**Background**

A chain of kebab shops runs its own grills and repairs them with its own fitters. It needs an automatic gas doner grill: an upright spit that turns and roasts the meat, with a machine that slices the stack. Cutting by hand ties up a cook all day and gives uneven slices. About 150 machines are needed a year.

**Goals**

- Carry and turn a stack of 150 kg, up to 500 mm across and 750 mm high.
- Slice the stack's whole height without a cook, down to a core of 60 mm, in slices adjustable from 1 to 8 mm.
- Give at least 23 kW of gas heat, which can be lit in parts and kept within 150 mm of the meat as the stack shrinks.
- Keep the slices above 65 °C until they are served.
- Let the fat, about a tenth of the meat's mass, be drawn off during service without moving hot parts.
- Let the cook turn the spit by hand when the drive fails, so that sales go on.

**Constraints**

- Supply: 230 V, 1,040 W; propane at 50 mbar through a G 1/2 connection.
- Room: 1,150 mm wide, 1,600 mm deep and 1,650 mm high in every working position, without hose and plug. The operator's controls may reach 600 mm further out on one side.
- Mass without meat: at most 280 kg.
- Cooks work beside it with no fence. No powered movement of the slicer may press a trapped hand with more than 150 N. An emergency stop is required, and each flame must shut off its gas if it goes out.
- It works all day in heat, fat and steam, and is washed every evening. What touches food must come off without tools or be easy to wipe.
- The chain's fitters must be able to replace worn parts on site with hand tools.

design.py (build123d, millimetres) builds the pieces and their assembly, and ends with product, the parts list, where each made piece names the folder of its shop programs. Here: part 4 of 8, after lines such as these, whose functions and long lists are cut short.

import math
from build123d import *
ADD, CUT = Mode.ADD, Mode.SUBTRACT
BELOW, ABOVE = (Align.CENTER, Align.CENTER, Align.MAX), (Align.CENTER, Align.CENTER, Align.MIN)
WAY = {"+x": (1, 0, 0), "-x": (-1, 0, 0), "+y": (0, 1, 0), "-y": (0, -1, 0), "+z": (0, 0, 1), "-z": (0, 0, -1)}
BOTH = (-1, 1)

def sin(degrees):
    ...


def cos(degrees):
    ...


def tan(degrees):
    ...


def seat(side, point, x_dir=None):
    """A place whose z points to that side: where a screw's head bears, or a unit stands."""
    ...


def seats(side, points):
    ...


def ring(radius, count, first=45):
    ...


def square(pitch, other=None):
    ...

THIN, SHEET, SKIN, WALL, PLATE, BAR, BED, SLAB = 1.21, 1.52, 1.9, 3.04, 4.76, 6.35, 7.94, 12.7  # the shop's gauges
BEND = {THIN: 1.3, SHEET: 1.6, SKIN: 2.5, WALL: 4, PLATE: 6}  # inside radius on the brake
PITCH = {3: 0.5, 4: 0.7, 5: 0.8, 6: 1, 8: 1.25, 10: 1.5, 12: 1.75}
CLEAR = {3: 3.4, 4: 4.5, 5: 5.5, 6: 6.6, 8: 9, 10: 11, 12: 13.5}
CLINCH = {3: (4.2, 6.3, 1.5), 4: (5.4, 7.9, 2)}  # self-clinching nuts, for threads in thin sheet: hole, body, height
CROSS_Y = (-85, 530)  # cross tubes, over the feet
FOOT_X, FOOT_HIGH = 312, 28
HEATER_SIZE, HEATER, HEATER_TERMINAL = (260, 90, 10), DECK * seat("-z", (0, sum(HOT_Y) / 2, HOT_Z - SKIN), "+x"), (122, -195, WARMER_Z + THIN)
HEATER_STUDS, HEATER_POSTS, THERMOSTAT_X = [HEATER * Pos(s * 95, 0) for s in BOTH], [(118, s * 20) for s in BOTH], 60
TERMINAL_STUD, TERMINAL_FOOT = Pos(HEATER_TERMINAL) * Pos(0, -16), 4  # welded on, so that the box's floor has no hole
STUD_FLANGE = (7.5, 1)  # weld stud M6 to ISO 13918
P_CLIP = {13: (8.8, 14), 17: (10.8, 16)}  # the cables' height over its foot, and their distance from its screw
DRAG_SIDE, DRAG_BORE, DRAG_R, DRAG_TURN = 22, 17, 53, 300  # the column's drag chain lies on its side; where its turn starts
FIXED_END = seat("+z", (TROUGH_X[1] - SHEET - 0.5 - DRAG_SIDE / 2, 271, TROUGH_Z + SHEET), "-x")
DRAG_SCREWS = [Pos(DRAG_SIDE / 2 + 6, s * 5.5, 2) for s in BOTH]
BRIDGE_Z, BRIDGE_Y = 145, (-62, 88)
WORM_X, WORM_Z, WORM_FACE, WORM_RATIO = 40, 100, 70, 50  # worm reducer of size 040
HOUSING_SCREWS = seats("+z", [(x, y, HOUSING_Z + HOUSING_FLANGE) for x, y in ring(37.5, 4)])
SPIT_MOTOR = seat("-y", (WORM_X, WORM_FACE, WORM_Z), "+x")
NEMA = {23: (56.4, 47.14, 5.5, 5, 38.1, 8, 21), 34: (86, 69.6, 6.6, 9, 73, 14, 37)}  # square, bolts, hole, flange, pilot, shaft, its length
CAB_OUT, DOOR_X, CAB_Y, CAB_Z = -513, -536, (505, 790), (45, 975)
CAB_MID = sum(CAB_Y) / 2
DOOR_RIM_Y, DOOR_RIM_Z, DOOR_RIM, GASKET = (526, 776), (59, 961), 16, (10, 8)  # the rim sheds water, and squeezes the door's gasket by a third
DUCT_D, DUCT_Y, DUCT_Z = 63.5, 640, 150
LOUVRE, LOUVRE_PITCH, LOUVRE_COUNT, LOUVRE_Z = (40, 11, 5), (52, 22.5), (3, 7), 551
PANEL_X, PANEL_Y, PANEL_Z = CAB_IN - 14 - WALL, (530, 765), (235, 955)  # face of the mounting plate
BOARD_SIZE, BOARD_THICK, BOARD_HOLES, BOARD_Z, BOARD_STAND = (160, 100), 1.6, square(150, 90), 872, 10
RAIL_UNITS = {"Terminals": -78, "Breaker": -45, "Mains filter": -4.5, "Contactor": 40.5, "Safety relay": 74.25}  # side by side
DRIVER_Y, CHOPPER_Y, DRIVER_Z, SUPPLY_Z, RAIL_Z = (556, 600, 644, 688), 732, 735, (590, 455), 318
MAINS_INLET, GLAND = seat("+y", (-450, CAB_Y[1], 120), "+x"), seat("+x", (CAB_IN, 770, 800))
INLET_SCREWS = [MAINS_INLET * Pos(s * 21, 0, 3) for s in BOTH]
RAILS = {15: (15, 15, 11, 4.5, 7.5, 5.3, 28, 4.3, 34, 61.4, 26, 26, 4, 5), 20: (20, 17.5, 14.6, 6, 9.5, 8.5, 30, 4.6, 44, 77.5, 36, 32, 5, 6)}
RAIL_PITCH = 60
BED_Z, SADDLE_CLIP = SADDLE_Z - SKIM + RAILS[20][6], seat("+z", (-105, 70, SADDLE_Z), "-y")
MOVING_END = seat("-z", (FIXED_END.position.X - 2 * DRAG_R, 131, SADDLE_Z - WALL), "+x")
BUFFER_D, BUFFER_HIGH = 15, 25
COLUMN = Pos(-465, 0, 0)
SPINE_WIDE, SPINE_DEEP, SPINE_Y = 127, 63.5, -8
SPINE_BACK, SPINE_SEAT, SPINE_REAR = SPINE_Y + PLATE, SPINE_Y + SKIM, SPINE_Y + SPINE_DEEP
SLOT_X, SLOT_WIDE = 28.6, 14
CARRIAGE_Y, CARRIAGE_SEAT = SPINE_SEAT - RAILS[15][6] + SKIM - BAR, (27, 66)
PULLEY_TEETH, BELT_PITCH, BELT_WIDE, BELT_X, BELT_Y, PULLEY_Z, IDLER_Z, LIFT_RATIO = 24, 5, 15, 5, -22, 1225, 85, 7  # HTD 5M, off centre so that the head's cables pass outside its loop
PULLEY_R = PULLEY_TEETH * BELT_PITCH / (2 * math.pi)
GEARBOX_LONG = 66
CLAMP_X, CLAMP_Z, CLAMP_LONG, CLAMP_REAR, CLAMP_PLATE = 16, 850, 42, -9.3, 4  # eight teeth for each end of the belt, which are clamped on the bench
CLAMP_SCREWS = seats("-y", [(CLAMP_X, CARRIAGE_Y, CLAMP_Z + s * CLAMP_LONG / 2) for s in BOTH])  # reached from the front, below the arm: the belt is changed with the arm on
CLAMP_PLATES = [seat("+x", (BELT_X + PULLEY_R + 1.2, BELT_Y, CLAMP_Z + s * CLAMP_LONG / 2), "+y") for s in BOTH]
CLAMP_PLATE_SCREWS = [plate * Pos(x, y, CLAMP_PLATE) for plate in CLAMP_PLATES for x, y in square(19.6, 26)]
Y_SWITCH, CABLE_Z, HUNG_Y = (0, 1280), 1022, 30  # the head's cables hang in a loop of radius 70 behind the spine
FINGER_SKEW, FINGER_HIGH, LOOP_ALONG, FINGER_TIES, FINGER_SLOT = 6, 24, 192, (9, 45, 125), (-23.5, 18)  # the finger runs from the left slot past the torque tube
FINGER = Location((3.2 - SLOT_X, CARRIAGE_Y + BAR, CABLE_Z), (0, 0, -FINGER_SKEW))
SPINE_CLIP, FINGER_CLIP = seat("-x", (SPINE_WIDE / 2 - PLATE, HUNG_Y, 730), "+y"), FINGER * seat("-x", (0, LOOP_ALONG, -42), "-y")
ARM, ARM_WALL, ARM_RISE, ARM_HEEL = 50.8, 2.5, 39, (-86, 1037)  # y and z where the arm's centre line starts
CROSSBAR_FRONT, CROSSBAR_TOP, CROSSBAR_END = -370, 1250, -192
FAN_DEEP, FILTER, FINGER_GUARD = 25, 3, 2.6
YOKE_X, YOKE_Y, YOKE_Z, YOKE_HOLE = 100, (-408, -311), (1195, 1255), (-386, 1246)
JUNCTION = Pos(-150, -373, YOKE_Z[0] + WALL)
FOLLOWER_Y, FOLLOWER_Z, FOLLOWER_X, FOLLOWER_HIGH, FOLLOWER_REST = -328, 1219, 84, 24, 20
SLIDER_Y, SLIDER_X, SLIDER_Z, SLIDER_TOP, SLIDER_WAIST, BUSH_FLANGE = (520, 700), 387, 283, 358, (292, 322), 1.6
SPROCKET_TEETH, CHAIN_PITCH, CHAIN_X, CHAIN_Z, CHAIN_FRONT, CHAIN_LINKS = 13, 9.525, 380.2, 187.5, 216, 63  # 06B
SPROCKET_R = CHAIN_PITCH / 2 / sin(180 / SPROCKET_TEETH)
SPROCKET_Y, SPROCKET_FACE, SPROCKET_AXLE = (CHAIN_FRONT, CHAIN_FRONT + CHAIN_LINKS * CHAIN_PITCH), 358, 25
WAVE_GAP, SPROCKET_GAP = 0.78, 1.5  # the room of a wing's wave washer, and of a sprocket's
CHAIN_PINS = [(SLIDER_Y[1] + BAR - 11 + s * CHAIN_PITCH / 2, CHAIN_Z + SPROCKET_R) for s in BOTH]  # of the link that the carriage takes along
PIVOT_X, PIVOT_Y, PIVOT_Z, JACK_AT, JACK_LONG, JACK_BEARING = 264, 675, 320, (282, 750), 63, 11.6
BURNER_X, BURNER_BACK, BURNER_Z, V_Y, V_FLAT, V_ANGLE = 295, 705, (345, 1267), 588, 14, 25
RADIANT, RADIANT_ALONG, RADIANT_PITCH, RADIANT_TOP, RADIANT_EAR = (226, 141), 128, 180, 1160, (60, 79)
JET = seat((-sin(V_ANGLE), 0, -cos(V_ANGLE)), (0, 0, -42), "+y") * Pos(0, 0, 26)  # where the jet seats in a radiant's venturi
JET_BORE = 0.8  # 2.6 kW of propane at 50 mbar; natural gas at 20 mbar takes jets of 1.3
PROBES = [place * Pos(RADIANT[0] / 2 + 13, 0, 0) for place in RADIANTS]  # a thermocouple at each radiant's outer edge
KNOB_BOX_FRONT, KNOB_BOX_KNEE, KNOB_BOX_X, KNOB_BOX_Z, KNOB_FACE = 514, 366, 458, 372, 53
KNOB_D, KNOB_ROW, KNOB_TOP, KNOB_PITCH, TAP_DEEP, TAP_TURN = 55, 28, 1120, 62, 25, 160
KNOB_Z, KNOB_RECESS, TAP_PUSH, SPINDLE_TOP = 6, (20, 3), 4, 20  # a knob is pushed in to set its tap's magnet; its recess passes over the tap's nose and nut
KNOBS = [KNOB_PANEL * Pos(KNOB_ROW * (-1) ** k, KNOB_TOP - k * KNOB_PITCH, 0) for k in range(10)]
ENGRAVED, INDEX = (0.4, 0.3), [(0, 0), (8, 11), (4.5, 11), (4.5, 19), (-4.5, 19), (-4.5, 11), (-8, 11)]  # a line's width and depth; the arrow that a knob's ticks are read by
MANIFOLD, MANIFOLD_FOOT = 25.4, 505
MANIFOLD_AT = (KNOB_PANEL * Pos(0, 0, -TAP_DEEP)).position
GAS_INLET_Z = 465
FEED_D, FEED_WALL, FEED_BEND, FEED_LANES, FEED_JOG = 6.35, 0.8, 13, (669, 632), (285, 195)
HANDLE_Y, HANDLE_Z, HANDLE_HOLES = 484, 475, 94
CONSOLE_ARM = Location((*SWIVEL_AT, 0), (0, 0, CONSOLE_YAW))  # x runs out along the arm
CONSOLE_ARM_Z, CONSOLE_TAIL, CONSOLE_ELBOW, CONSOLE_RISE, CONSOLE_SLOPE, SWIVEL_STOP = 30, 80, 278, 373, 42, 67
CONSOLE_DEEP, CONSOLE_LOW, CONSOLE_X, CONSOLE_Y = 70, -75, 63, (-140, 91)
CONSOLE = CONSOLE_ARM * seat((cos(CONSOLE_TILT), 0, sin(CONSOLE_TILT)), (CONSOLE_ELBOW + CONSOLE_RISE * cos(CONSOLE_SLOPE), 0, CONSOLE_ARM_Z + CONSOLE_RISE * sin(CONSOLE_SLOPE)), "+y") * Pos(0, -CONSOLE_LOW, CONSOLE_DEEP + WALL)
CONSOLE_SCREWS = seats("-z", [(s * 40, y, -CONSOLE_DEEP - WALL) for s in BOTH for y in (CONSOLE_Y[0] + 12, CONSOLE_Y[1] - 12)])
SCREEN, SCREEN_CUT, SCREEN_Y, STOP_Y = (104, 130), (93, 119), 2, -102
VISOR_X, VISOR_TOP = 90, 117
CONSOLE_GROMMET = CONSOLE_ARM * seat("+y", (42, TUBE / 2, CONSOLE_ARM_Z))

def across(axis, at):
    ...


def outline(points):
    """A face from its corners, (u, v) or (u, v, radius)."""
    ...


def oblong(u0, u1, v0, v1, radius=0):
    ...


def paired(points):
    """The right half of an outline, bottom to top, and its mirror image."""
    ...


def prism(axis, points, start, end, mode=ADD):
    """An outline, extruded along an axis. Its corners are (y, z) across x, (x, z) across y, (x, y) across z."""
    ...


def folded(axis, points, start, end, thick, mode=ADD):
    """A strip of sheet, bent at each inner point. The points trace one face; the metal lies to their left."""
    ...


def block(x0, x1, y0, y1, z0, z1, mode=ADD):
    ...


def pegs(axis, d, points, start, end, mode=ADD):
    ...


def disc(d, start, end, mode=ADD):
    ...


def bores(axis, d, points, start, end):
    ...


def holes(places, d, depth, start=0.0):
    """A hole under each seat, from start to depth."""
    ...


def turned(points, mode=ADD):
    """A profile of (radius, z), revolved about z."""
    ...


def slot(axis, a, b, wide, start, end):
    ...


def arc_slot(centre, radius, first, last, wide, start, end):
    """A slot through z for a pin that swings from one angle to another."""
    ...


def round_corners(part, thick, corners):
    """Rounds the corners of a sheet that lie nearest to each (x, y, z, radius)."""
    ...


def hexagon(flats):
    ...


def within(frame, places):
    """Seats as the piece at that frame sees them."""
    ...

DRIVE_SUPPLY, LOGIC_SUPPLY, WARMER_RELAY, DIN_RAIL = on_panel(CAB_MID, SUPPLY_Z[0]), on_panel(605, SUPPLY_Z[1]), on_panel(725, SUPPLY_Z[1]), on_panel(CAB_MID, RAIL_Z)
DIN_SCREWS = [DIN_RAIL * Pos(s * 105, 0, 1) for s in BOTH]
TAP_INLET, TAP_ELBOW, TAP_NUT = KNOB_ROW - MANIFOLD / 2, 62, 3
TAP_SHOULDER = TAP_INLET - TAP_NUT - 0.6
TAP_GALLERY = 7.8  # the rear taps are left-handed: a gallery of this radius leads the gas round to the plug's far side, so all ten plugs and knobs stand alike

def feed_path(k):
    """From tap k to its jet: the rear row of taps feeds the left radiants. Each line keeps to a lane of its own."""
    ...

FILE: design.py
def make_console_face():
    (low, high), half = CONSOLE_Y, CONSOLE_X - SKIN
    with BuildPart() as p:
        folded("x", [(high - 22, -CONSOLE_DEEP), (high, -CONSOLE_DEEP), (high, 0), (low, 0), (low, -CONSOLE_DEEP), (low + 22, -CONSOLE_DEEP)], -half, half, SKIN)
        prism("z", oblong(-SCREEN_CUT[0] / 2, SCREEN_CUT[0] / 2, SCREEN_Y - SCREEN_CUT[1] / 2, SCREEN_Y + SCREEN_CUT[1] / 2, 1), -SKIN, 0, CUT)
        bores("z", 22.3, [(0, STOP_Y)], -SKIN, 0)
        holes(CONSOLE_SCREWS, CLINCH[4][0], 6)
    return p.part


def make_console_side():
    with BuildPart() as p:
        prism("x", oblong(*CONSOLE_Y, -CONSOLE_DEEP, 0, BEND[SKIN] + SKIN), 0, SKIN)
    return p.part


def make_visor_top():
    with BuildPart() as p:
        folded("x", [(VISOR_TOP, -172), (VISOR_TOP, 66), (VISOR_TOP + 12, 80)], -VISOR_X, VISOR_X, SHEET)
        round_corners(p, SHEET, [(s * VISOR_X, VISOR_TOP + 12, 80, 6) for s in BOTH])
    return p.part


def make_visor_side():
    with BuildPart() as p:
        prism("x", [(VISOR_TOP - SHEET, -172), (VISOR_TOP - SHEET, 62), (0, 44, 60), (-132, 38, 40), (-178, 6, 26), (-143, -70, 40), (-128, -180, 4)], 0, SHEET)
    return p.part


# ================================================================ standard parts
BUTTON = {3: (5.7, 1.65, 2), 4: (7.6, 2.2, 2.5), 5: (9.5, 2.75, 3), 6: (10.5, 3.3, 4), 8: (14, 4.4, 5), 10: (17.5, 5.5, 6)}  # ISO 7380: head, its height, key
CAP = {3: (5.5, 2.5), 4: (7, 3), 5: (8.5, 4), 6: (10, 5), 8: (13, 6)}  # ISO 4762: head, key
NUT = {3: (5.5, 2.4), 4: (7, 3.2), 5: (8, 4.7), 6: (10, 5.2), 8: (13, 6.8), 10: (16, 8.4), 12: (18, 10.8)}  # ISO 4032: flats, height


def shank(size, long):
    return [(0, -long), (size / 2 - 0.4, -long), (size / 2, 0.4 - long), (size / 2, 0)]


def make_button_screw(size, long):
    head, high, key = BUTTON[size]
    with BuildPart() as p:
        turned([*shank(size, long), (head / 2, 0), (head / 2, 0.2 * high), (0.41 * head, 0.68 * high), (0.66 * key, high), (0, high)])
        prism("z", hexagon(key), 0.35 * high, high, CUT)
    return p.part


def make_cap_screw(size, long):
    head, key = CAP[size]
    with BuildPart() as p:
        turned([*shank(size, long), (head / 2, 0), (head / 2, size - 0.3), (head / 2 - 0.3, size), (0, size)])
        prism("z", hexagon(key), size / 2, size, CUT)
    return p.part


def make_shoulder_screw(d, long, size, thread, head, high):
    """The shoulder seats on z = 0."""
    with BuildPart() as p:
        turned([*shank(size, thread), (d / 2 - 0.02, 0), (d / 2 - 0.02, long), (head / 2, long), (head / 2, long + high), (0, long + high)])
        prism("z", hexagon(CAP[size][1] - 1 + (size < 5) / 2), long + high / 3, long + high, CUT)
    return p.part


def make_set_screw(size, long):
    with BuildPart() as p:
        turned([*shank(size, long), (0, 0)])
        prism("z", hexagon(size / 2), -long / 2, 0, CUT)
    return p.part


def make_knurled_screw(size, long, head, high):
    with BuildPart() as p:
        turned([*shank(size, long), (head / 2 - 0.6, 0), (head / 2, 0.6), (head / 2, high - 0.6), (head / 2 - 0.6, high), (0, high)])
        bores("z", 0.9, ring(head / 2, 24), 0, high)
    return p.part


def make_thumb_screw():
    with BuildPart() as p:
        turned([*shank(5, 16), (5, 0), (5, 10), (0, 10)])
        pegs("y", 26, [(0, 21)], -3, 3)
    return p.part


def make_star_screw():
    with BuildPart() as p:
        turned([(0, -JACK_LONG), (2, -JACK_LONG), (4, 0.8 - JACK_LONG), (5, 2 - JACK_LONG), (5, 0), (9, 0), (9, 14), (25, 18), (25, 28), (21, 32), (0, 32)])
        bores("z", 16, ring(28, 7), 0, 32)
    return p.part


def make_jack_bearing(upper):
    """The lower ring's domed seat follows the burner's tilt."""
    with BuildPart() as p:
        turned([(5, 6.05), (12.9, 6.05), (12.9, JACK_BEARING), (5, JACK_BEARING)] if upper else [(5.5, 0), (9, 0), (13, 2), (13, 6), (5.5, 6)])
    return p.part


def make_nut(size, flats=None, high=None):
    with BuildPart() as p:
        prism("z", hexagon(flats or NUT[size][0]), 0, high or NUT[size][1])
        disc(size, 0, 20, CUT)
    return p.part


def make_clinch_nut(size):
    hole, body, high = CLINCH[size]
    with BuildPart() as p:
        turned([(size / 2, -0.9), (hole / 2, -0.9), (hole / 2, 0), (body / 2, 0), (body / 2, high), (size / 2, high)])
    return p.part


def make_dome_nut():
    with BuildPart() as p:
        prism("z", hexagon(13), 0, 6.4)
        turned([(0, 0), (6.15, 0), (6.15, 16, 6.1), (0, 16)])
        disc(8, 0, 9.6, CUT)
    return p.part


def make_ring(bore, outside, high):
    """A washer, sleeve, plain bush or ring of a bearing."""
    with BuildPart() as p:
        disc(outside, 0, high)
        disc(bore, 0, high, CUT)
    return p.part


def make_pin(d, long):
    with BuildPart() as p:
        disc(d, 0, long)
    return p.part


def make_flanged_ring(bore, outside, long, flange, thick):
    """A bush, rivet nut or grommet; its flange stands on z = 0."""
    with BuildPart() as p:
        turned([(bore / 2, -long), (outside / 2, -long), (outside / 2, 0), (flange / 2, 0), (flange / 2, thick), (bore / 2, thick)])
    return p.part


def make_dog_screw(long):
    """M4, to ISO 4028."""
    with BuildPart() as p:
        turned([(0, -long), (1.25, -long), (1.25, 2 - long), (2, 2.6 - long), (2, 0), (0, 0)])
        prism("z", hexagon(2), -2.5, 0, CUT)
    return p.part


def make_headed_pin(d, long):
    with BuildPart() as p:
        turned([(0, 0), (d / 2, 0), (d / 2, long), (0.85 * d, long), (0.6 * d, long + 0.5 * d), (0, long + 0.6 * d)])
    return p.part


def make_grommet(bore, hole, wall):
    with BuildPart() as p:
        turned([(bore / 2, -wall - 2), (hole / 2 + 2, -wall - 2), (hole / 2 + 2, -wall), (hole / 2, -wall), (hole / 2, 0), (hole / 2 + 2, 0), (hole / 2 + 2, 2), (bore / 2, 2)])
    return p.part


def make_blanking_plug():
    with BuildPart() as p:
        turned([(0, -4), (7, -4), (7.4, -SHEET - 0.4), (7, -SHEET), (7, 0), (10, 0), (8, 2), (0, 3)])
    return p.part


def make_ball(d):
    with BuildPart() as p:
        Sphere(d / 2)
    return p.part


def make_key(wide, long):
    """DIN 6885, along z; x runs outward from the keyway's floor."""
    with BuildPart() as p:
        prism("x", oblong(-wide / 2, wide / 2, -long / 2, long / 2, wide / 2), 0, wide)
    return p.part


def make_bearing_ring(bore, outside, wide, inner):
    split = bore / 2 + 0.16 * (outside - bore)
    seat_r, race, edge = (bore / 2, split, 0.3) if inner else (outside / 2, split + 0.05, -0.3)
    with BuildPart() as p:
        turned([(race, 0), (seat_r + edge, 0), (seat_r, 0.3), (seat_r, wide - 0.3), (seat_r + edge, wide), (race, wide)])
    return p.part


def make_seal(shaft, outside):
    with BuildPart() as p:
        turned([(shaft / 2, 0), (outside / 2, 0), (outside / 2, 7), (outside / 2 - 1.5, 7), (outside / 2 - 1.5, 1.5), (shaft / 2 + 2, 1.5), (shaft / 2 + 2, 6), (shaft / 2, 6)])
    return p.part


def make_standoff(size, flats, long, stud):
    with BuildPart() as p:
        prism("z", hexagon(flats), 0, long)
        disc(size, -stud, 0)
        disc(size, long - 1.6 * size, long, CUT)
    return p.part


def make_gland(size=16, flats=19, cable=8, high=25):
    r = size / 2
    with BuildPart() as p:
        prism("z", hexagon(flats), 0, 3.5)
        turned([(cable / 2, -8), (r, -8), (r, 0), (r - 0.4, 0), (r - 0.4, 5.5), (0.56 * flats, 5.5), (0.56 * flats, high - 6), (r - 0.4, high), (cable / 2, high)])
        disc(cable, -8, high, CUT)
    return p.part


def make_door_gasket():
    (wide, thick), x = GASKET, DOOR_X + SHEET
    with BuildPart() as p:
        for s, mode in ((1, ADD), (-1, CUT)):
            prism("x", oblong(DOOR_RIM_Y[0] - s * wide / 2, DOOR_RIM_Y[1] + s * wide / 2, DOOR_RIM_Z[0] - s * wide / 2, DOOR_RIM_Z[1] + s * wide / 2), x, x + thick, mode)
    return p.part


def make_drag_chain_end():
    """Its foot lies on z = 0; the cables run along y."""
    half = DRAG_SIDE / 2
    with BuildPart() as p:
        block(-half, half, -half, half, 0, DRAG_SIDE)
        block(0, half + 12, -half, half, 0, 2)
        bores("y", DRAG_BORE + 0.6, [(0, half)], -half, half)
        holes(DRAG_SCREWS, CLEAR[4], 2)
    return p.part


def make_mains_inlet():
    with BuildPart() as p:
        prism("z", oblong(-26.5, 26.5, -17, 17, 4), 0, 3)
        prism("z", oblong(-16, 16, -12.2, 12.2, 2), -24, 0)
        prism("z", oblong(-14.5, 14.5, -10.7, 10.7, 3), -18, 3, CUT)
        for x, y in ((-6.5, -4), (6.5, -4), (0, 4)):
            block(x - 2.4, x + 2.4, y - 1, y + 1, -18, -1)
        holes(within(MAINS_INLET, INLET_SCREWS), CLEAR[3], 3)
    return p.part


def make_earth_stud():
    with BuildPart() as p:
        disc(STUD_FLANGE[0], -STUD_FLANGE[1], 0)
        disc(6, 0, 16 - STUD_FLANGE[1])
    return p.part


def make_lug():
    with BuildPart() as p:
        disc(12, 0, 0.8)
        block(0, 20, -2.5, 2.5, 0, 0.8)
        pegs("x", 4.6, [(0, 2.4)], 11, 20)
        disc(6.4, 0, 0.8, CUT)
    return p.part


def make_junction():
    with BuildPart() as p:
        block(-18, 18, -11, 11, 0, 16)
        disc(CLEAR[3], 0, 16, CUT)
        disc(7, 3, 16, CUT)
    return p.part

def make_p_clip(size):
    """Its foot lies on z = 0; the cables run along y."""
    high, screw = P_CLIP[size]
    with BuildPart() as p:
        pegs("y", 2 * high - 0.2, [(0, high)], -6, 6)
        prism("z", [(0, -6), (screw + 6, -6, 4.8), (screw + 6, 6, 4.8), (0, 6)], 0, 1.8)
        bores("y", size, [(0, high)], -6, 6)
        bores("z", 5.3, [(screw, 0)], 0, 1.8)
    return p.part


def make_foot():
    with BuildPart() as p:
        turned([(0, -FOOT_HIGH), (25, -FOOT_HIGH), (25, 4 - FOOT_HIGH), (10, -7), (0, -7)])
    return p.part


def make_foot_stem():
    with BuildPart() as p:
        prism("z", hexagon(17), -7, 0)
        disc(12, 0, 50)
    return p.part


def make_buffer():
    with BuildPart() as p:
        disc(BUFFER_D, 0, BUFFER_HIGH)
        disc(6, -10, 0)
    return p.part


# ---------------------------------------------------------------- guides and drives
def rail_section(size, play=0.0):
    wide, high, waist = RAILS[size][:3]
    return paired([(wide / 2 + play, -play), (wide / 2 + play, 0.35 * high), (waist / 2 + play, 0.5 * high), (waist / 2 + play, 0.62 * high), (wide / 2 + play, 0.77 * high), (wide / 2 + play, high + play)])


def make_rail(size, long, count):
    high, _, hole, head, sink = RAILS[size][1:6]
    with BuildPart() as p:
        prism("x", rail_section(size), -long / 2, long / 2)
        places = [((k - (count - 1) / 2) * RAIL_PITCH, 0) for k in range(count)]
        bores("z", hole, places, 0, high)
        bores("z", head, places, high - sink, high)
    return p.part


def make_rail_block(size):
    high, gap, wide, long, along, over, thread, deep = RAILS[size][6:]
    with BuildPart() as p:
        block(-long / 2, long / 2, 0.5 - wide / 2, wide / 2 - 0.5, gap, high - 0.5)
        block(11 - long / 2, long / 2 - 11, -wide / 2, wide / 2, gap, high)
        prism("x", rail_section(size, 0.05), -long, long, CUT)
        bores("z", thread, square(along, over), high - deep - 1, high)
    return p.part


def motor_screws(place, size):
    return [place * seat("-z", (x, y, -NEMA[size][3])) for x, y in square(NEMA[size][1])]


def make_stepper(size, long, brake=0, encoder=0):
    """The flange on z = 0, the body below it."""
    side, bolts, hole, flange, pilot, shaft, _ = NEMA[size]
    with BuildPart() as p:
        prism("z", oblong(-side / 2, side / 2, -side / 2, side / 2, 4), -long, 0)
        for x, y in square(side):
            prism("z", oblong(x - side / 2 + bolts / 2 - hole, x + side / 2 - bolts / 2 + hole, y - side / 2 + bolts / 2 - hole, y + side / 2 - bolts / 2 + hole, 4), -long, -flange, CUT)
        if brake:
            disc(50, -long - brake, -long)
        if encoder:
            disc(44, -long - brake - encoder, -long - brake)
        disc(pilot, 0, 1.6)
        bores("z", hole, square(bolts), -flange, 0)
        disc(shaft + 0.1, 8 - long, 2, CUT)
        disc(0.6 * side + 0.4, 19.9 - long, -11.9, CUT)
    return p.part


def make_stepper_rotor(size, long):
    side, *_, shaft, out = NEMA[size]
    with BuildPart() as p:
        disc(shaft, 8.5 - long, out)
        disc(0.6 * side, 20 - long, -12)
        block(shaft / 2 - (0.5 if size == 23 else 1.5), shaft, -shaft, shaft, 5, out, CUT)  # the flat that carries the torque
    return p.part


def flatted_bore(size, start, end):
    """Takes a stepper's shaft."""
    shaft = NEMA[size][5]
    flat = shaft / 2 - (0.5 if size == 23 else 1.5)
    extrude(Plane.XY.offset(start) * (Face(Wire.make_circle(shaft / 2)) & outline(oblong(-shaft, flat, -shaft, shaft))), end - start, dir=(0, 0, 1), mode=CUT)


def make_worm_case():
    with BuildPart() as p:
        prism("z", oblong(-50, 71.5, -50, 50, 8), WORM_Z - 36, WORM_Z + 36)
        disc(90, WORM_Z - 42, BRIDGE_Z)
        pegs("y", 60, [(WORM_X, WORM_Z)], 50, WORM_FACE - 12)
        prism("y", oblong(WORM_X - 43, WORM_X + 43, WORM_Z - 43, WORM_Z + 43, 5), WORM_FACE - 12, WORM_FACE)
        disc(30.1, WORM_Z - 42, BRIDGE_Z, CUT)
        disc(62.4, WORM_Z - 10.1, WORM_Z + 10.1, CUT)
        holes([SPIT_MOTOR], 17.1, 0, -110.1)
        holes([SPIT_MOTOR], 24.1, 0, -40.1)
        holes([SPIT_MOTOR], 73.1, 0, -2.5)
        holes(motor_screws(SPIT_MOTOR, 34), 6, 21, 9)
        holes(HOUSING_SCREWS, 6, 28)
    return p.part


def make_worm_wheel():
    with BuildPart() as p:
        disc(30, WORM_Z - 42, BRIDGE_Z - 1)
        disc(62, WORM_Z - 10, WORM_Z + 10)
        disc(18, WORM_Z - 42, BRIDGE_Z, CUT)
        block(0, 11.8, -3, 3, WORM_Z - 42, BRIDGE_Z, CUT)
    return p.part


def make_worm():
    with BuildPart() as p:
        disc(24, 5, 40)
        disc(17, 40, 110)
        flatted_bore(34, 5, 38)
    return p.part


def make_planetary_case():
    with BuildPart() as p:
        prism("z", oblong(-30, 30, -30, 30, 4), -GEARBOX_LONG, -GEARBOX_LONG + 20)
        disc(62, -GEARBOX_LONG + 20, 0)
        disc(39.9, 0, 2)
        disc(14.1, -20, 2, CUT)
        disc(44.2, -40.1, -19.9, CUT)
        disc(18.1, -GEARBOX_LONG, -40, CUT)
        disc(38.2, -GEARBOX_LONG, -GEARBOX_LONG + 2.5, CUT)
        bores("z", 5, ring(26, 4), -10, 0)
        bores("z", 5, square(NEMA[23][1]), -GEARBOX_LONG, -GEARBOX_LONG + 12)
    return p.part


def make_planetary_output():
    with BuildPart() as p:
        disc(44, -40, -20)
        disc(14, -20, 29.8)
        block(4, 9, -2.5, 2.5, 6, 29.8)  # its key
    return p.part


def make_planetary_input():
    with BuildPart() as p:
        disc(18, 5, GEARBOX_LONG - 40.3)
        flatted_bore(23, 5, 22)
    return p.part


PULLEY_FACE = SPINE_BACK - BELT_Y  # from the gearbox to the belt's middle


def toothed_rim(middle):
    tip = PULLEY_R - 0.57
    disc(2 * tip, middle - 8.5, middle + 8.5)
    bores("z", 3.1, ring(tip - 0.6, PULLEY_TEETH), middle - 8.5, middle + 8.5)
    for s in BOTH:
        disc(2 * tip + 5, middle + s * 8.5, middle + s * 10)


def make_pulley():
    with BuildPart() as p:
        toothed_rim(PULLEY_FACE)
        disc(28, 2.35, PULLEY_FACE)
        disc(13.96, 0, 40, CUT)
        block(0, 9.3, -2.5, 2.5, 0, 40, CUT)
    return p.part


def make_idler():
    with BuildPart() as p:
        toothed_rim(0)
        disc(16.1, -10, 10, CUT)
        disc(26.1, -8.1, 8.1, CUT)
    return p.part


def make_idler_axle():
    with BuildPart() as p:
        back = BELT_Y - SPINE_Y
        turned([(0, back - 20), (5, back - 20), (5, back), (12, back), (12, -10.5), (8, -10.5), (8, -8), (13, -8), (13, 8), (8, 8), (8, 10), (0, 10)])
    return p.part


def make_belt():
    with BuildPart() as p:
        for r, mode in ((PULLEY_R + 1.2, ADD), (PULLEY_R - 0.57, CUT)):
            prism("y", oblong(BELT_X - r, BELT_X + r, IDLER_Z - r, PULLEY_Z + r, r), BELT_Y - BELT_WIDE / 2, BELT_Y + BELT_WIDE / 2, mode)
    return p.part


def make_belt_clamp():
    with BuildPart() as p:
        block(CLAMP_X - 7, BELT_X + PULLEY_R - 0.57, CARRIAGE_Y + BAR, CLAMP_REAR, CLAMP_Z - CLAMP_LONG, CLAMP_Z + CLAMP_LONG)
        holes(CLAMP_SCREWS, 4, BAR + 13)
        holes(CLAMP_PLATE_SCREWS, 3, 16)
    return p.part


def make_clamp_plate():
    """Squeezes one end of the belt into the clamp's teeth."""
    with BuildPart() as p:
        block(-12.6, 12.6, 0.5 - CLAMP_LONG / 2, CLAMP_LONG / 2 - 0.5, 0, CLAMP_PLATE)
        holes(within(CLAMP_PLATES[0], CLAMP_PLATE_SCREWS[:4]), CLEAR[3], CLAMP_PLATE)
    return p.part


def make_ball_screw():
    """Along z, which is the product's y."""
    front, rear = CROSS_Y[0] + 10, CROSS_Y[1] - 12.5
    with BuildPart() as p:
        turned([(0, front - 19), (5, front - 19), (5, front), (8, front), (8, rear), (6, rear), (6, rear + 36), (5, rear + 36), (5, rear + 51), (0, rear + 51)])
        block(4.5, 5, -5, 5, rear + 37, rear + 51, CUT)  # the flat for the coupling's screw
    return p.part


def make_ball_nut():
    with BuildPart() as p:
        disc(48, 0, 10)
        prism("z", oblong(-24, 24, -20, 20), 0, 10, Mode.INTERSECT)
        disc(28, -40, 0)
        disc(16.1, -40, 10, CUT)
        bores("z", 5.5, ring(19, 4), 0, 10)
    return p.part


def make_screw_support(long, journal):
    with BuildPart() as p:
        prism("y", paired([(30, 0), (30, 32), (17, 32), (17, 43)]), 0.04 - long / 2, long / 2 - 0.04)
        bores("y", journal + 0.06, [(0, 25)], -long, long)
        bores("z", CLEAR[6], [(s * 23, 0) for s in BOTH], 0, 43)
    return p.part


COUPLING_SCREWS = seats("+x", [(9.5, 0, 14.5), (10.5, 0, 35.5)])


def make_coupling():
    """From the motor's flange."""
    with BuildPart() as p:
        disc(25, 10, 40)
        flatted_bore(23, 10, 22)
        disc(10, 25, 40, CUT)
        holes(COUPLING_SCREWS, 4, 6, -4)
        for z in (19, 30):
            turned([(12, z), (13, z), (13, z + 1), (12, z + 1)], CUT)
    return p.part


def make_knife_stator():
    with BuildPart() as p:
        turned([(17.5, 0), (18.5, 0), (18.5, 4), (23.3, 4), (23.3, 0), (25, 0), (25, -14), (23.3, -14), (23.3, -20.5), (18.5, -20.5), (18.5, -14), (17.5, -14)])
    return p.part


def make_sprocket():
    """The hub's end on z = 0; a bronze bush is pressed into it."""
    middle = CHAIN_X - SPROCKET_FACE - SPROCKET_GAP
    with BuildPart() as p:
        disc(2 * SPROCKET_R + 3.5, middle - 2.6, middle + 2.6)
        bores("z", 6.4, ring(SPROCKET_R, SPROCKET_TEETH, 0), 0, 30)
        disc(26, 0, SPROCKET_AXLE - SPROCKET_GAP)
        disc(10.05, 0, 30, CUT)
    return p.part


def make_chain():
    front, rear = SPROCKET_Y
    turns = [[(y + u, CHAIN_Z + v) for u, v in ring(SPROCKET_R, SPROCKET_TEETH, 0) if s * u > 0] for s, y in zip(BOTH, SPROCKET_Y)]
    runs = [(front + k * CHAIN_PITCH, CHAIN_Z + s * SPROCKET_R) for s in BOTH for k in range(2, CHAIN_LINKS - 1)]
    with BuildPart() as p:
        for s in BOTH:  # the inner plates
            for r, mode in ((SPROCKET_R + 3.4, ADD), (SPROCKET_R - 3.4, CUT)):
                prism("x", oblong(front - r, rear + r, CHAIN_Z - r, CHAIN_Z + r, r), CHAIN_X + s * 2.86, CHAIN_X + s * 4.3, mode)
        pegs("x", 6.35, runs + turns[0] + turns[1], CHAIN_X - 2.86, CHAIN_X + 2.86)
        with BuildSketch(across("x", CHAIN_X + 4.3), across("x", CHAIN_X - 6.75)):  # the outer plates
            with Locations(*[(y + CHAIN_PITCH / 2, z) for y, z in runs[::2]]):
                SlotCenterToCenter(CHAIN_PITCH, 8.2)
        extrude(amount=2.45)
    return p.part


def make_chain_link():
    """The long pins and outer plate of the chain's connecting link."""
    (front, z), (rear, _), face = *CHAIN_PINS, SLIDER_X + WALL
    with BuildPart() as p:
        prism("x", oblong(front - 4.1, rear + 4.1, z - 4.1, z + 4.1, 4.1), face, face + 1.3)
        pegs("x", 3.24, CHAIN_PINS, SLIDER_X, face + 2.5)
    return p.part


def make_pull_pin_body():
    with BuildPart() as p:
        turned([(4.05, -PLATE - 2.8), (6, -PLATE - 2.8), (6, 0), (8, 0), (8, 36), (4.05, 36), (4.05, 32), (5.55, 32), (5.55, 19), (4.05, 19)])
    return p.part


def make_pull_pin():
    tip = FOLLOWER_X - YOKE_X + 0.2
    with BuildPart() as p:
        turned([(0, tip), (2.4, tip), (3, tip + 0.6), (3, tip + WALL), (4, tip + WALL), (4, 19), (5.5, 19), (5.5, 23), (4, 23), (4, 46), (0, 46)])
        with Locations((0, 0, 50)):
            Sphere(12.5)
    return p.part


# ---------------------------------------------------------------- electrics
def make_fan(side, bolts):
    with BuildPart() as p:
        prism("z", oblong(-side / 2, side / 2, -side / 2, side / 2, 4), 0, 25)
        disc(side - 4, 0, 25, CUT)
        disc(0.45 * side, 0, 23)
        with PolarLocations(0, 4):
            Box(side / 2 - 1, 3, 3, align=(Align.MIN, Align.CENTER, Align.MIN))
        with Locations(*[Rot(0, 0, k * 360 / 7) * Location((0.32 * side, 0, 13), (50, 0, 0)) for k in range(7)]):
            Box(0.26 * side, 18, 1)
        bores("z", 4.3, square(bolts), 0, 25)
    return p.part


def make_filter(side, bolts):
    """A mat whose corners are cut away for the spacers."""
    with BuildPart() as p:
        block(-side / 2, side / 2, -side / 2, side / 2, 0, FILTER)
        with Locations(*square(side)):
            Box(side - bolts + 7.4, side - bolts + 7.4, 3 * FILTER, mode=CUT)
    return p.part


def make_finger_guard():
    with BuildPart() as p:
        prism("z", oblong(-60, 60, -60, 60, 6), 0, FINGER_GUARD)
        for y in range(-42, 43, 7):
            slot("z", (-42, y), (42, y), 5, 0, FINGER_GUARD)
        bores("z", 4.3, square(105), 0, FINGER_GUARD)
    return p.part


def make_proximity_switch(long):
    """M8 x 1; its face on z = 0."""
    with BuildPart() as p:
        disc(8, -long, 0)
    return p.part


def make_angle_sensor():
    with BuildPart() as p:
        disc(12, -14, 4.5)
        disc(16, -26, -14)
    return p.part


def make_driver():
    with BuildPart() as p:
        block(-17, 17, -59, 59, 0, 3)
        block(-17, 10, -49, 49, 3, 68)
        for z in range(10, 66, 9):
            block(10, 17, -49, 49, z, z + 2)
        for y in (-44, 6):
            block(-13, -1, y, y + 36, 68, 76)  # plugs for the signals, and for supply and motor
        bores("z", 4.5, [(0, s * 55) for s in BOTH], 0, 3)
    return p.part


def make_brake_chopper():
    with BuildPart() as p:
        block(-17, 17, -59, 59, 0, 3)
        block(-17, 17, -49, 49, 3, 60)
        block(-13, -1, -44, -20, 60, 68)  # its plug
        bores("z", 4.5, [(0, s * 55) for s in BOTH], 0, 3)
    return p.part


def make_supply(long, wide, high, bolts, size):
    with BuildPart() as p:
        block(-long / 2, long / 2, -wide / 2, wide / 2, 0, high)
        block(long / 2 - 17, long / 2, 8 - wide / 2, wide / 2, high - 12, high, CUT)  # its terminals
        for x in range(-40, 31, 10):
            block(x, x + 4, -30, 30, high - 1, high, CUT)
        bores("z", size, square(*bolts), 0, 6)
    return p.part


def make_solid_state_relay():
    with BuildPart() as p:
        block(-22.5, 22.5, -30, 30, 0, 23)
        for s in BOTH:
            block(-5, 5, s * 19, s * 30, 3, 23, CUT)
        bores("z", 4.5, [(0, s * 23.8) for s in BOTH], 0, 3)
    return p.part


def make_din_rail():
    with BuildPart() as p:
        prism("x", paired([(13.5, 0), (13.5, 6.5), (17.5, 6.5), (17.5, 7.5), (12.5, 7.5), (12.5, 1)]), -113, 113)
        holes(within(DIN_RAIL, DIN_SCREWS), 4.5, 1)
    return p.part


def make_rail_unit(wide, high):
    """A unit whose foot reaches behind the 35 mm rail of EN 60715."""
    with BuildPart() as p:
        prism("x", paired([(17.55, 7.5), (17.55, 6.45), (15.5, 6.45), (15.5, 4), (43, 4), (43, 48), (22.5, 48), (22.5, high)]), -wide / 2, wide / 2)
    return p.part


def make_end_bracket():
    """Its screw bears on the rail's floor, and draws the foot up against the rail's lips."""
    with BuildPart() as p:
        prism("x", paired([(17.55, 7.55), (17.55, 6.5), (15.5, 6.5), (15.5, 4), (22, 4), (22, 15), (10, 19)]), -4, 4)
        disc(3, 0, 19, CUT)
    return p.part


def make_heater():
    """From the face that lies against the hot plate."""
    long, wide, high = HEATER_SIZE
    with BuildPart() as p:
        prism("z", oblong(-long / 2, long / 2, -wide / 2, wide / 2, 6), 0, high)
        pegs("z", 9, HEATER_POSTS, high, high + 12)
        holes(within(HEATER, HEATER_STUDS), CLEAR[5], 0, -high)
        bores("z", 4, [(THERMOSTAT_X, 0)], high - 7, high)
    return p.part


def make_heater_terminal():
    with BuildPart() as p:
        block(-14, 14, -9, 9, 0, 14)
        prism("z", oblong(-9, 9, -24, 0, 3), 0, TERMINAL_FOOT)
        holes(within(Pos(HEATER_TERMINAL), [TERMINAL_STUD]), CLEAR[5], 0, -TERMINAL_FOOT)
    return p.part


def make_thermostat():
    with BuildPart() as p:
        disc(16, 0, 12)
        disc(4, -5, 0)
    return p.part


def make_screen_case():
    with BuildPart() as p:
        prism("z", oblong(-SCREEN[0] / 2, SCREEN[0] / 2, -SCREEN[1] / 2, SCREEN[1] / 2, 2), 0, 5)
        prism("z", oblong(0.3 - SCREEN_CUT[0] / 2, SCREEN_CUT[0] / 2 - 0.3, 0.3 - SCREEN_CUT[1] / 2, SCREEN_CUT[1] / 2 - 0.3, 2), -46, 0)
        for s in BOTH:  # spring clips behind the panel
            prism("y", [(s * 45, -SKIN), (s * (SCREEN_CUT[0] / 2 + 0.5), -SKIN), (s * 45, -12)], -20, 20)
        block(-33, 35, -46, 44, 3.5, 5, CUT)
    return p.part


def make_screen_glass():
    with BuildPart() as p:
        block(-33, 35, -46, 44, 3.5, 4.6)
    return p.part


def make_stop_body():
    with BuildPart() as p:
        turned([(0, -47), (10.5, -47), (10.5, -13), (11, -13), (11, 0), (14.75, 0), (14.75, 11), (8.1, 11), (8.1, 8), (9.1, 8), (9.1, 1), (0, 1)])
    return p.part


def make_stop_head():
    with BuildPart() as p:
        turned([(0, 6), (9, 6), (9, 8), (8, 8), (8, 18), (18, 18), (20, 20), (20, 30, 4), (0, 32)])
    return p.part


def make_legend_plate():
    with BuildPart() as p:
        prism("z", oblong(-18, 18, -24, 28, 2), 0, 1)
        disc(22.3, 0, 1, CUT)
    return p.part


def make_socket():
    with BuildPart() as p:
        prism("z", oblong(-25, 25, -25, 25, 5), 0, 4)
        disc(41, -30, 0)
        turned([(0, 4), (22, 4), (22, 12, 3), (0, 14)])
        prism("x", oblong(10, 37, 1, 14, 4), -13, 13)  # the lid's hinge
        bores("z", 3.4, square(38), 0, 4)
    return p.part


def make_hinge_leaf(side):
    """From the hinge's axis; the door's leaf carries the middle knuckle."""
    with BuildPart() as p:
        block(side * 6.2, side * 21, -6, -3, -22, 22)
        for low, high in ((-7.8, 7.8),) if side < 0 else ((-22, -8), (8, 22)):
            block(0, side * 7, -6, 0, low, high)
            disc(12, low, high)
        block(side * 17.5, side * 21, -3, 0, -22, 22)  # the leaves meet on these ribs
        disc(4.1 if side < 0 else 4, -22, 22, CUT if side < 0 else ADD)
        bores("y", 4.3, [(side * 12, k * 14) for k in BOTH], -6, 0)
    return p.part


def make_lock_barrel():
    with BuildPart() as p:
        disc(19, -20, 0)
        prism("z", oblong(-9.5, 9.5, -8, 8, 6), -20, 0, Mode.INTERSECT)
        turned([(0, 0), (13, 0), (13, 2), (11, 4), (0, 4)])
        disc(13.1, -20, 4, CUT)
        disc(15.1, 1, 4, CUT)
    return p.part


LOCK_GRIP = CAB_OUT + SKIN - DOOR_X


def make_lock_plug():
    with BuildPart() as p:
        disc(13, -LOCK_GRIP, 1.1)
        disc(15, 1.1, 3.8)
        block(-4, 4, -4, 4, -LOCK_GRIP - 1.9, -LOCK_GRIP)
        block(-4, 4, -0.8, 0.8, 0, 4, CUT)
        disc(5, -LOCK_GRIP - 2, 7 - LOCK_GRIP, CUT)
    return p.part


def make_lock_tongue():
    with BuildPart() as p:
        prism("z", oblong(-8, 25, -8, 8, 5), -LOCK_GRIP - 2, -LOCK_GRIP)
        prism("x", paired([(10, -LOCK_GRIP - 5), (10, -LOCK_GRIP - 3.5), (3, -LOCK_GRIP)]), 20, 45)  # its ramps draw the door onto the gasket
        prism("y", [(39, -LOCK_GRIP), (45, -LOCK_GRIP - 3.5), (45, -LOCK_GRIP)], -10, 10, CUT)
        block(-4.02, 4.02, -4.02, 4.02, -LOCK_GRIP - 2, 0, CUT)
    return p.part


def make_handle():
    half = HANDLE_HOLES / 2
    with BuildPart() as p:
        prism("x", [(-half - 11, 0), (half + 11, 0), (half + 2, 44, 10), (-half - 2, 44, 10)], -10, 10)
        prism("x", [(9 - half, 0), (half - 9, 0), (half - 13, 32, 6), (13 - half, 32, 6)], -10, 10, CUT)
        bores("z", 6, [(0, s * half) for s in BOTH], 0, 12)
    return p.part


# ---------------------------------------------------------------- gas
def make_radiant():
    """Its pressed plenum, with the venturi behind."""
    wide, high = RADIANT
    with BuildPart() as p:
        block(-wide / 2, wide / 2, -high / 2, high / 2, -SKIN, 3)
        block(-wide / 2 - 3, wide / 2 + 3, -high / 2 - 3, high / 2 + 3, -42, -SKIN)
        for s in BOTH:
            block(s * RADIANT_EAR[0] - 9, s * RADIANT_EAR[0] + 9, s * high / 2, s * (RADIANT_EAR[1] + 6), -SKIN - 1.5, -SKIN)
        with Locations(JET):
            Cylinder(12, 32, align=BELOW)
        block(4 - wide / 2, wide / 2 - 4, 4 - high / 2, high / 2 - 4, -10, 3, CUT)
        block(7 - wide / 2, wide / 2 - 7, 7 - high / 2, high / 2 - 7, -41, -10, CUT)
        holes([JET], 20, 34, 5)
        holes([JET], 10, 5)
        holes([JET * seat("+x", (13, 0, -12))], 9, 26)  # primary air
        bores("z", 4.5, [(s * RADIANT_EAR[0], s * RADIANT_EAR[1]) for s in BOTH], -5, 0)
    return p.part


def make_plaque():
    """The radiant's ribbed ceramic."""
    wide, high = RADIANT[0] - 8, RADIANT[1] - 8
    with BuildPart() as p:
        block(-wide / 2, wide / 2, -high / 2, high / 2, -10, 2)
        with Locations((0, 0, 2)):
            with GridLocations(12, 0, 17, 1):
                Box(2, high, 2, mode=CUT)
            with GridLocations(12, 0, 17, 1):
                Cylinder(0.7, 30, mode=CUT)
    return p.part


def make_thermocouple():
    """From the burner's face; its tip reaches into the flame, 4 in front of the plaque."""
    with BuildPart() as p:
        with BuildLine():
            FilletPolyline((0, 0, 0), (0, 0, 7.5), (-32, 0, 7.5), radius=4)
        with BuildSketch():
            Circle(1.5)
        sweep()
        prism("z", hexagon(8), 0, 3)
        disc(6, -12, 0)
        disc(4, -18, -12)
    return p.part


def make_jet():
    with BuildPart() as p:
        prism("z", hexagon(13), 0, 16)
        disc(10, -5, 0)
        disc(FEED_D, 6, 16, CUT)
        disc(4, -3, 6, CUT)
        disc(JET_BORE, -5, 0, CUT)
    return p.part


def make_tap(row):
    """From the panel's face; x points to the manifold. The outlet's union points to the burner's back."""
    outlet = seat((-row * sin(KNOB_FACE), 0, -cos(KNOB_FACE)), (0, 0, -TAP_ELBOW))
    with BuildPart() as p:
        turned([(0, 3), (6, 3), (6, -SKIN), (11.5, -SKIN), (11.5, -14), (10.5, -15), (10.5, -44), (6, -48), (6, -TAP_ELBOW - 5), (0, -TAP_ELBOW - 5)])
        pegs("x", 14, [(0, -TAP_DEEP)], 0, TAP_SHOULDER)
        pegs("x", 10, [(0, -TAP_DEEP)], 0, TAP_INLET + 5)
        pegs("y", 15, [(0, -38)], 0, 30)  # the flame failure magnet
        with Locations(outlet):
            Cylinder(5.5, 16, align=ABOVE)
        holes([outlet], FEED_D, -8, -16)
        holes([outlet], 4, 0, -8)
        if row > 0:
            bores("x", 4, [(0, -TAP_DEEP)], TAP_GALLERY, TAP_INLET + 5)
            arc_slot((0, 0), TAP_GALLERY, 0, 180, 2.5, -TAP_DEEP - 2.5, 2.5 - TAP_DEEP)
            bores("x", 4, [(0, -TAP_DEEP)], -TAP_GALLERY, 0)
        else:
            bores("x", 4, [(0, -TAP_DEEP)], 0, TAP_INLET + 5)
        disc(4, -TAP_ELBOW - 2, -30, CUT)
        disc(10.1, -32 - TAP_PUSH, -6, CUT)
        disc(6.1, -6, 3, CUT)
    return p.part


def make_tap_plug():
    with BuildPart() as p:
        disc(10, -32, -6)
        disc(6, -6, SPINDLE_TOP)
        block(1.6, 3, -3, 3, KNOB_Z + 1, SPINDLE_TOP, CUT)
        disc(4, -32, TAP_PUSH - TAP_DEEP + 2.5, CUT)
        slot("y", (0, -TAP_DEEP), (0, TAP_PUSH - TAP_DEEP), 3.5, -6, 0)  # full flame after a quarter turn, pushed in or not
        holes([Rot(0, 0, -TAP_TURN) * seat("+x", (5, 0, -TAP_DEEP))], 0.8, 4)  # low flame at the end
    return p.part


def make_knob():
    floor = KNOB_Z + KNOB_RECESS[1]
    with BuildPart() as p:
        turned([(0, floor), (KNOB_RECESS[0] / 2, floor), (KNOB_RECESS[0] / 2, KNOB_Z), (KNOB_D / 2, KNOB_Z), (KNOB_D / 2, KNOB_Z + 3), (KNOB_D / 2 - 5, KNOB_Z + 7), (0, KNOB_Z + 7)])
        with Locations(*[Rot(0, 0, -turn) * Location((0, KNOB_D / 2 - 2.5, KNOB_Z + 5), (-math.degrees(math.atan2(4, 5)), 0, 0)) for turn in range(-40, TAP_TURN + 1, 20)]):
            Box(2 * ENGRAVED[0], 4, 2 * ENGRAVED[1], mode=CUT)  # the scale's ticks
        prism("x", [(-22, KNOB_Z + 6), (22, KNOB_Z + 6), (20, 28, 3), (-20, 28, 3)], -6, 6)
        extrude(Plane.XY.offset(floor) * (Face(Wire.make_circle(3)) & outline(oblong(-4, 1.6, -4, 4))), SPINDLE_TOP - floor, dir=(0, 0, 1), mode=CUT)
    return p.part


def make_gas_inlet():
    """An elbow with a long leg, from the manifold's foot."""
    foot, reach = MANIFOLD_FOOT - SLAB, BURNER_BACK + 30 - MANIFOLD_AT.Y
    with BuildPart() as p:
        disc(20.955, foot, MANIFOLD_FOOT - 0.5)
        prism("z", hexagon(27), foot - 8, foot)
        disc(26, GAS_INLET_Z - 13, foot)
        pegs("y", 20.955, [(0, GAS_INLET_Z)], 0, reach)
        disc(15, GAS_INLET_Z - 8, MANIFOLD_FOOT, CUT)
        bores("y", 14, [(0, GAS_INLET_Z)], 0, reach)
    return p.part


# ================================================================ words of the product
STAINLESS, BRUSHED = "stainless steel 304", "stainless steel"


def made(folder, material=STAINLESS, finish=BRUSHED, **more):
    return {"folder": folder, "material": material, "finish": finish, **more}


def standard(name):
    return {"bought": name, "finish": BRUSHED}


def clinch_part(name):
    """Harder than the stainless sheet that it is pressed into."""
    return {**standard(name), "material": "hardened stainless steel A286"}


def bought(name, grams, material, finish, **more):
    return {"bought": name, "grams": grams, "material": material, "finish": finish, **more}


def male(d, pitch, start, end, x=0, y=0):
    return {"male": True, "d": d, "pitch": pitch, "from": [x, y, start], "to": [x, y, end]}


def female(d, pitch, start, end, x=0, y=0):
    return {**male(d, pitch, start, end, x, y), "male": False}


def point(frame, x=0, y=0, z=0):
    return list((frame * Pos(x, y, z)).position)


def way(frame, side):
    return list(Vector(point(frame, *WAY[side])) - frame.position)


def thread_at(place, d, pitch, start, end):
    return {"male": False, "d": d, "pitch": pitch, "from": point(place, z=-start), "to": point(place, z=-end)}


def tapped_at(places, size, start, end):
    return [thread_at(place, size, PITCH[size], start, end) for place in places]


def copies(name, last, first=1):
    return [f"{name}-{k}" for k in range(first, last + 1)]


def joined(kind, first, *others):
    return [[first, other, kind] for other in others]


def pairs(kind, firsts, seconds):
    return [[a, b, kind] for a, b in zip(firsts, seconds)]


def hinge(name, carrier, frame, side="+z", **more):
    return {"name": name, "type": "hinge", "on": carrier, "moves": name, "at": point(frame), "axis": way(frame, side), **more}


def slide(name, carrier, frame, side, ends, **more):
    return {**hinge(name, carrier, frame, side, range=list(ends), **more), "type": "slide"}


def screw(name, carrier, frame, pitch, ends, **more):
    return {**hinge(name, carrier, frame, range=list(ends), pitch=pitch, **more), "type": "screw"}


def stop(joint, at, *between):
    return {"joint": joint, "at": at, "between": list(between)}


def put(side, travel, *names, **more):
    return {"put": list(names), "from": list(WAY[side] if isinstance(side, str) else side), "travel": travel, **more}


def steer(moves, *names, **more):
    """A step whose way out turns corners."""
    return {"put": list(names), "path": [[far * c for c in (WAY[side] if isinstance(side, str) else side)] for side, far in moves], **more}

def cable(d, *runs, finish="black rubber"):
    """Each run is a body and the corners that the cable turns on it; they are rounded to three diameters, or to the radius that follows x, y and z."""
    bodies, corners, radii = zip(*[(body, Vector(*tuple(at)[:3]), (*at, 3.05 * d)[3]) for body, *points in runs for at in points])
    ways = [(b - a).normalized() for a, b in zip(corners, corners[1:])]
    through = [(bodies[0], corners[0], ways[0])]
    for body, at, radius, before, after in zip(bodies[1:], corners[1:], radii[1:], ways, ways[1:]):
        back = radius * tan(before.get_angle(after) / 2)
        through += [(body, at - before * back, before), (body, at + after * back, after)] if back > 0.5 else [(body, at, after)]
    through.append((bodies[-1], corners[-1], ways[-1]))
    return {"d": d, "finish": finish, "through": [[body, list(at), list(heading)] for body, at, heading in through]}


def alongside(corners, offset):
    """The corners of a cable that keeps its place in a bundle, whose middle turns these corners."""
    at, offset = [Vector(*corner) for corner in corners], Vector(*offset)
    ways = [(b - a).normalized() for a, b in zip(at, at[1:])]
    own = [at[0] + offset]
    for corner, before, after in zip(at[1:], ways, [*ways[1:], ways[-1]]):
        offset -= before * (offset.dot(before + after) / before.dot(before + after))
        own.append(corner + offset)
    return [tuple(corner) for corner in own]


def u_turn(a, b):
    """Two corners that make a half circle."""
    return [(*corner, math.dist(a, b) / 2 - 0.1) for corner in (a, b)]


# ================================================================ cable ways
def wire(d, *corners, finish="grey rubber"):
    """Inside the cabinet: depth from the mounting plate, y and z."""
    return cable(d, ("frame", *[(PANEL_X - deep, y, z) for deep, y, z in corners]), finish=finish)


RAIL_Y = {name: CAB_MID - at for name, at in RAIL_UNITS.items()}
RAIL_LOW, RAIL_HIGH = RAIL_Z - 43, RAIL_Z + 43
BOARD_LOW, BOARD_HIGH, BOARD_DEEP = BOARD_Z - 44, BOARD_Z + 44, BOARD_STAND + 7
DOOR_LOOP_Z = LOUVRE_Z - 100  # the foot of the loop in the door fan's lead


def jumper(a, b, z, out, deep=24):
    """From one rail unit to another, above or below the rail."""
    return wire(4, (deep, a, z), (deep, a, z + out), (deep, b, z + out), (deep, b, z))


def outgoing(d, lane, start, base, *runs, **more):
    """From a driver or the board down the cabinet's front, and through the duct into the base."""
    (deep, y, z), (u, v) = start, lane
    front, beside = PANEL_X - 106, 557 + u + v / 2
    down = [(front + 106 - deep, y, z), (front, y, z), *[(front, beside, z - 85)] * (z > RAIL_HIGH + 50), (front, beside, DUCT_Z + v + 150), (front + 30, DUCT_Y + u, DUCT_Z + v), (-300, DUCT_Y + u, DUCT_Z + v)]
    return cable(d, ("frame", *down, *base), *runs, **more)


DRAG_ENDS = [point(end, z=DRAG_SIDE / 2) for end in (FIXED_END, MOVING_END)]
DRAG_LOOP = [(x, DRAG_TURN + DRAG_R, z) for x, _, z in DRAG_ENDS]
RISER_Y = 140


def to_column(d, lane, start, k, column, *runs):
    """On in a bundle of five through the drag chain, then side by side over the saddle, and up the column."""
    (fixed, _, low), (moving, _, high), clip, x = *DRAG_ENDS, point(SADDLE_CLIP, z=P_CLIP[17][0]), COLUMN.position.X
    middle = [(clip[0] - 14, *clip[1:]), (moving, *clip[1:]), (moving, 104, high), *DRAG_LOOP[::-1], (fixed, 215, low), (fixed, 215, 190), (fixed, 470, 190), (-200, 580, 195)]
    bundle = alongside(middle, (0, *sorted(ring(5.2, 5, 9))[k]))[::-1]
    loop, flat, wide, riser = u_turn(*bundle[4:6]), 59.6 + 5.2 * k, 66 + 6.5 * k, x + 18 + 8 * k
    saddle = [(clip[0] - 46, flat, 41), (-320, flat, 41), (-365, wide, 41), (riser, wide, 41), (riser, RISER_Y, 200)]
    return outgoing(d, lane, start, [*bundle[:4], loop[0]], ("column", loop[1], *bundle[6:], *saddle, *[(x + u, *rest) for u, *rest in column]), *runs)


def to_head(lane, start, k, side):
    """One of a pair: on through the hanging loop, along the finger, and through the hollow arm."""
    x, bar, (jx, jy, jz), apart = COLUMN.position.X, (CROSSBAR_FRONT + ARM / 2, CROSSBAR_TOP - ARM / 2), point(JUNCTION), side * 3.2
    hung, carried = point(SPINE_CLIP, -apart, 0, P_CLIP[13][0])[:2], point(FINGER_CLIP, -apart, 0, P_CLIP[13][0])[:2]
    loop, elbow = u_turn((*hung, 560 - side * 4), (*carried, 560 - side * 4)), CROSSBAR_FRONT + 53
    arm = [(x + carried[0], carried[1], CABLE_Z), *[point(COLUMN * FINGER, -3.2, y) for y in (FINGER_TIES[-1] + 10, 0)], (x - SLOT_X, -65, CABLE_Z), (x - 8, -88, ARM_HEEL[1] - 4),
           (x, elbow, ARM_HEEL[1] + (ARM_HEEL[0] - elbow) * tan(ARM_RISE)), (x + 45, *bar), (jx - 43, *bar), (jx - 28, jy + 8, jz + 9), (jx - 18, jy + 4, jz + 9)]
    lift = [(x + loop[1][0], *loop[1][1:]), *[(u, v, w + apart) for u, v, w in arm]]
    return to_column(6, lane, start, k, [(18 + 8 * k, RISER_Y, 800 + apart), (*hung, 800 + apart), loop[0]], ("lift", *lift))


def to_console(d, lane, start, side, end):
    """On under the base, and through the console's hollow arm."""
    (x, _, z), slack = within(CONSOLE_ARM, [CONSOLE_GROMMET])[0].position, [(220, 400, 100), (255, 380, 28 + side * 3), (340, 375, 28 + side * 3)]
    arm = [point(CONSOLE_ARM, x, y, z + side * 2.2) for y in (55, 0)] + [point(CONSOLE_ARM, x + 60, side * 6, z), point(CONSOLE_ARM, CONSOLE_ELBOW, side * 6, z)]
    box = [point(CONSOLE, *at) for at in [(side * 6, CONSOLE_LOW + 4, -CONSOLE_DEEP + 8), *end]]
    return outgoing(d, lane, start, [(60, 640 + side * 8, 182), (170, 470 + side * 10, 130), *slack], ("console", *arm, *box))


def lead(*corners):
    """A heat-proof lead in the warmer."""
    return cable(2.5, ("frame", *corners), finish="white silicone")


def thermocouple(k):
    """From tap k's magnet, beside its feed tube, to the probe at its radiant."""
    side, probe, (tap, *lane, _) = BOTH[k % 2], PROBES[k // 2 + 5 * (k % 2)], feed_path(k)
    magnet = point(KNOBS[k], 0, side * 30, -38)
    beside = [(*magnet[:2], tap[2]), (magnet[0], *lane[0][1:]), lane[1], *[lane[2], (lane[3][0] - 40, *lane[3][1:])] * (side < 0)]
    return cable(2, ("burner", magnet, *[(x, y, z + side * 43) for x, y, z in beside], point(probe, z=-66), point(probe, z=-18)), finish="copper")
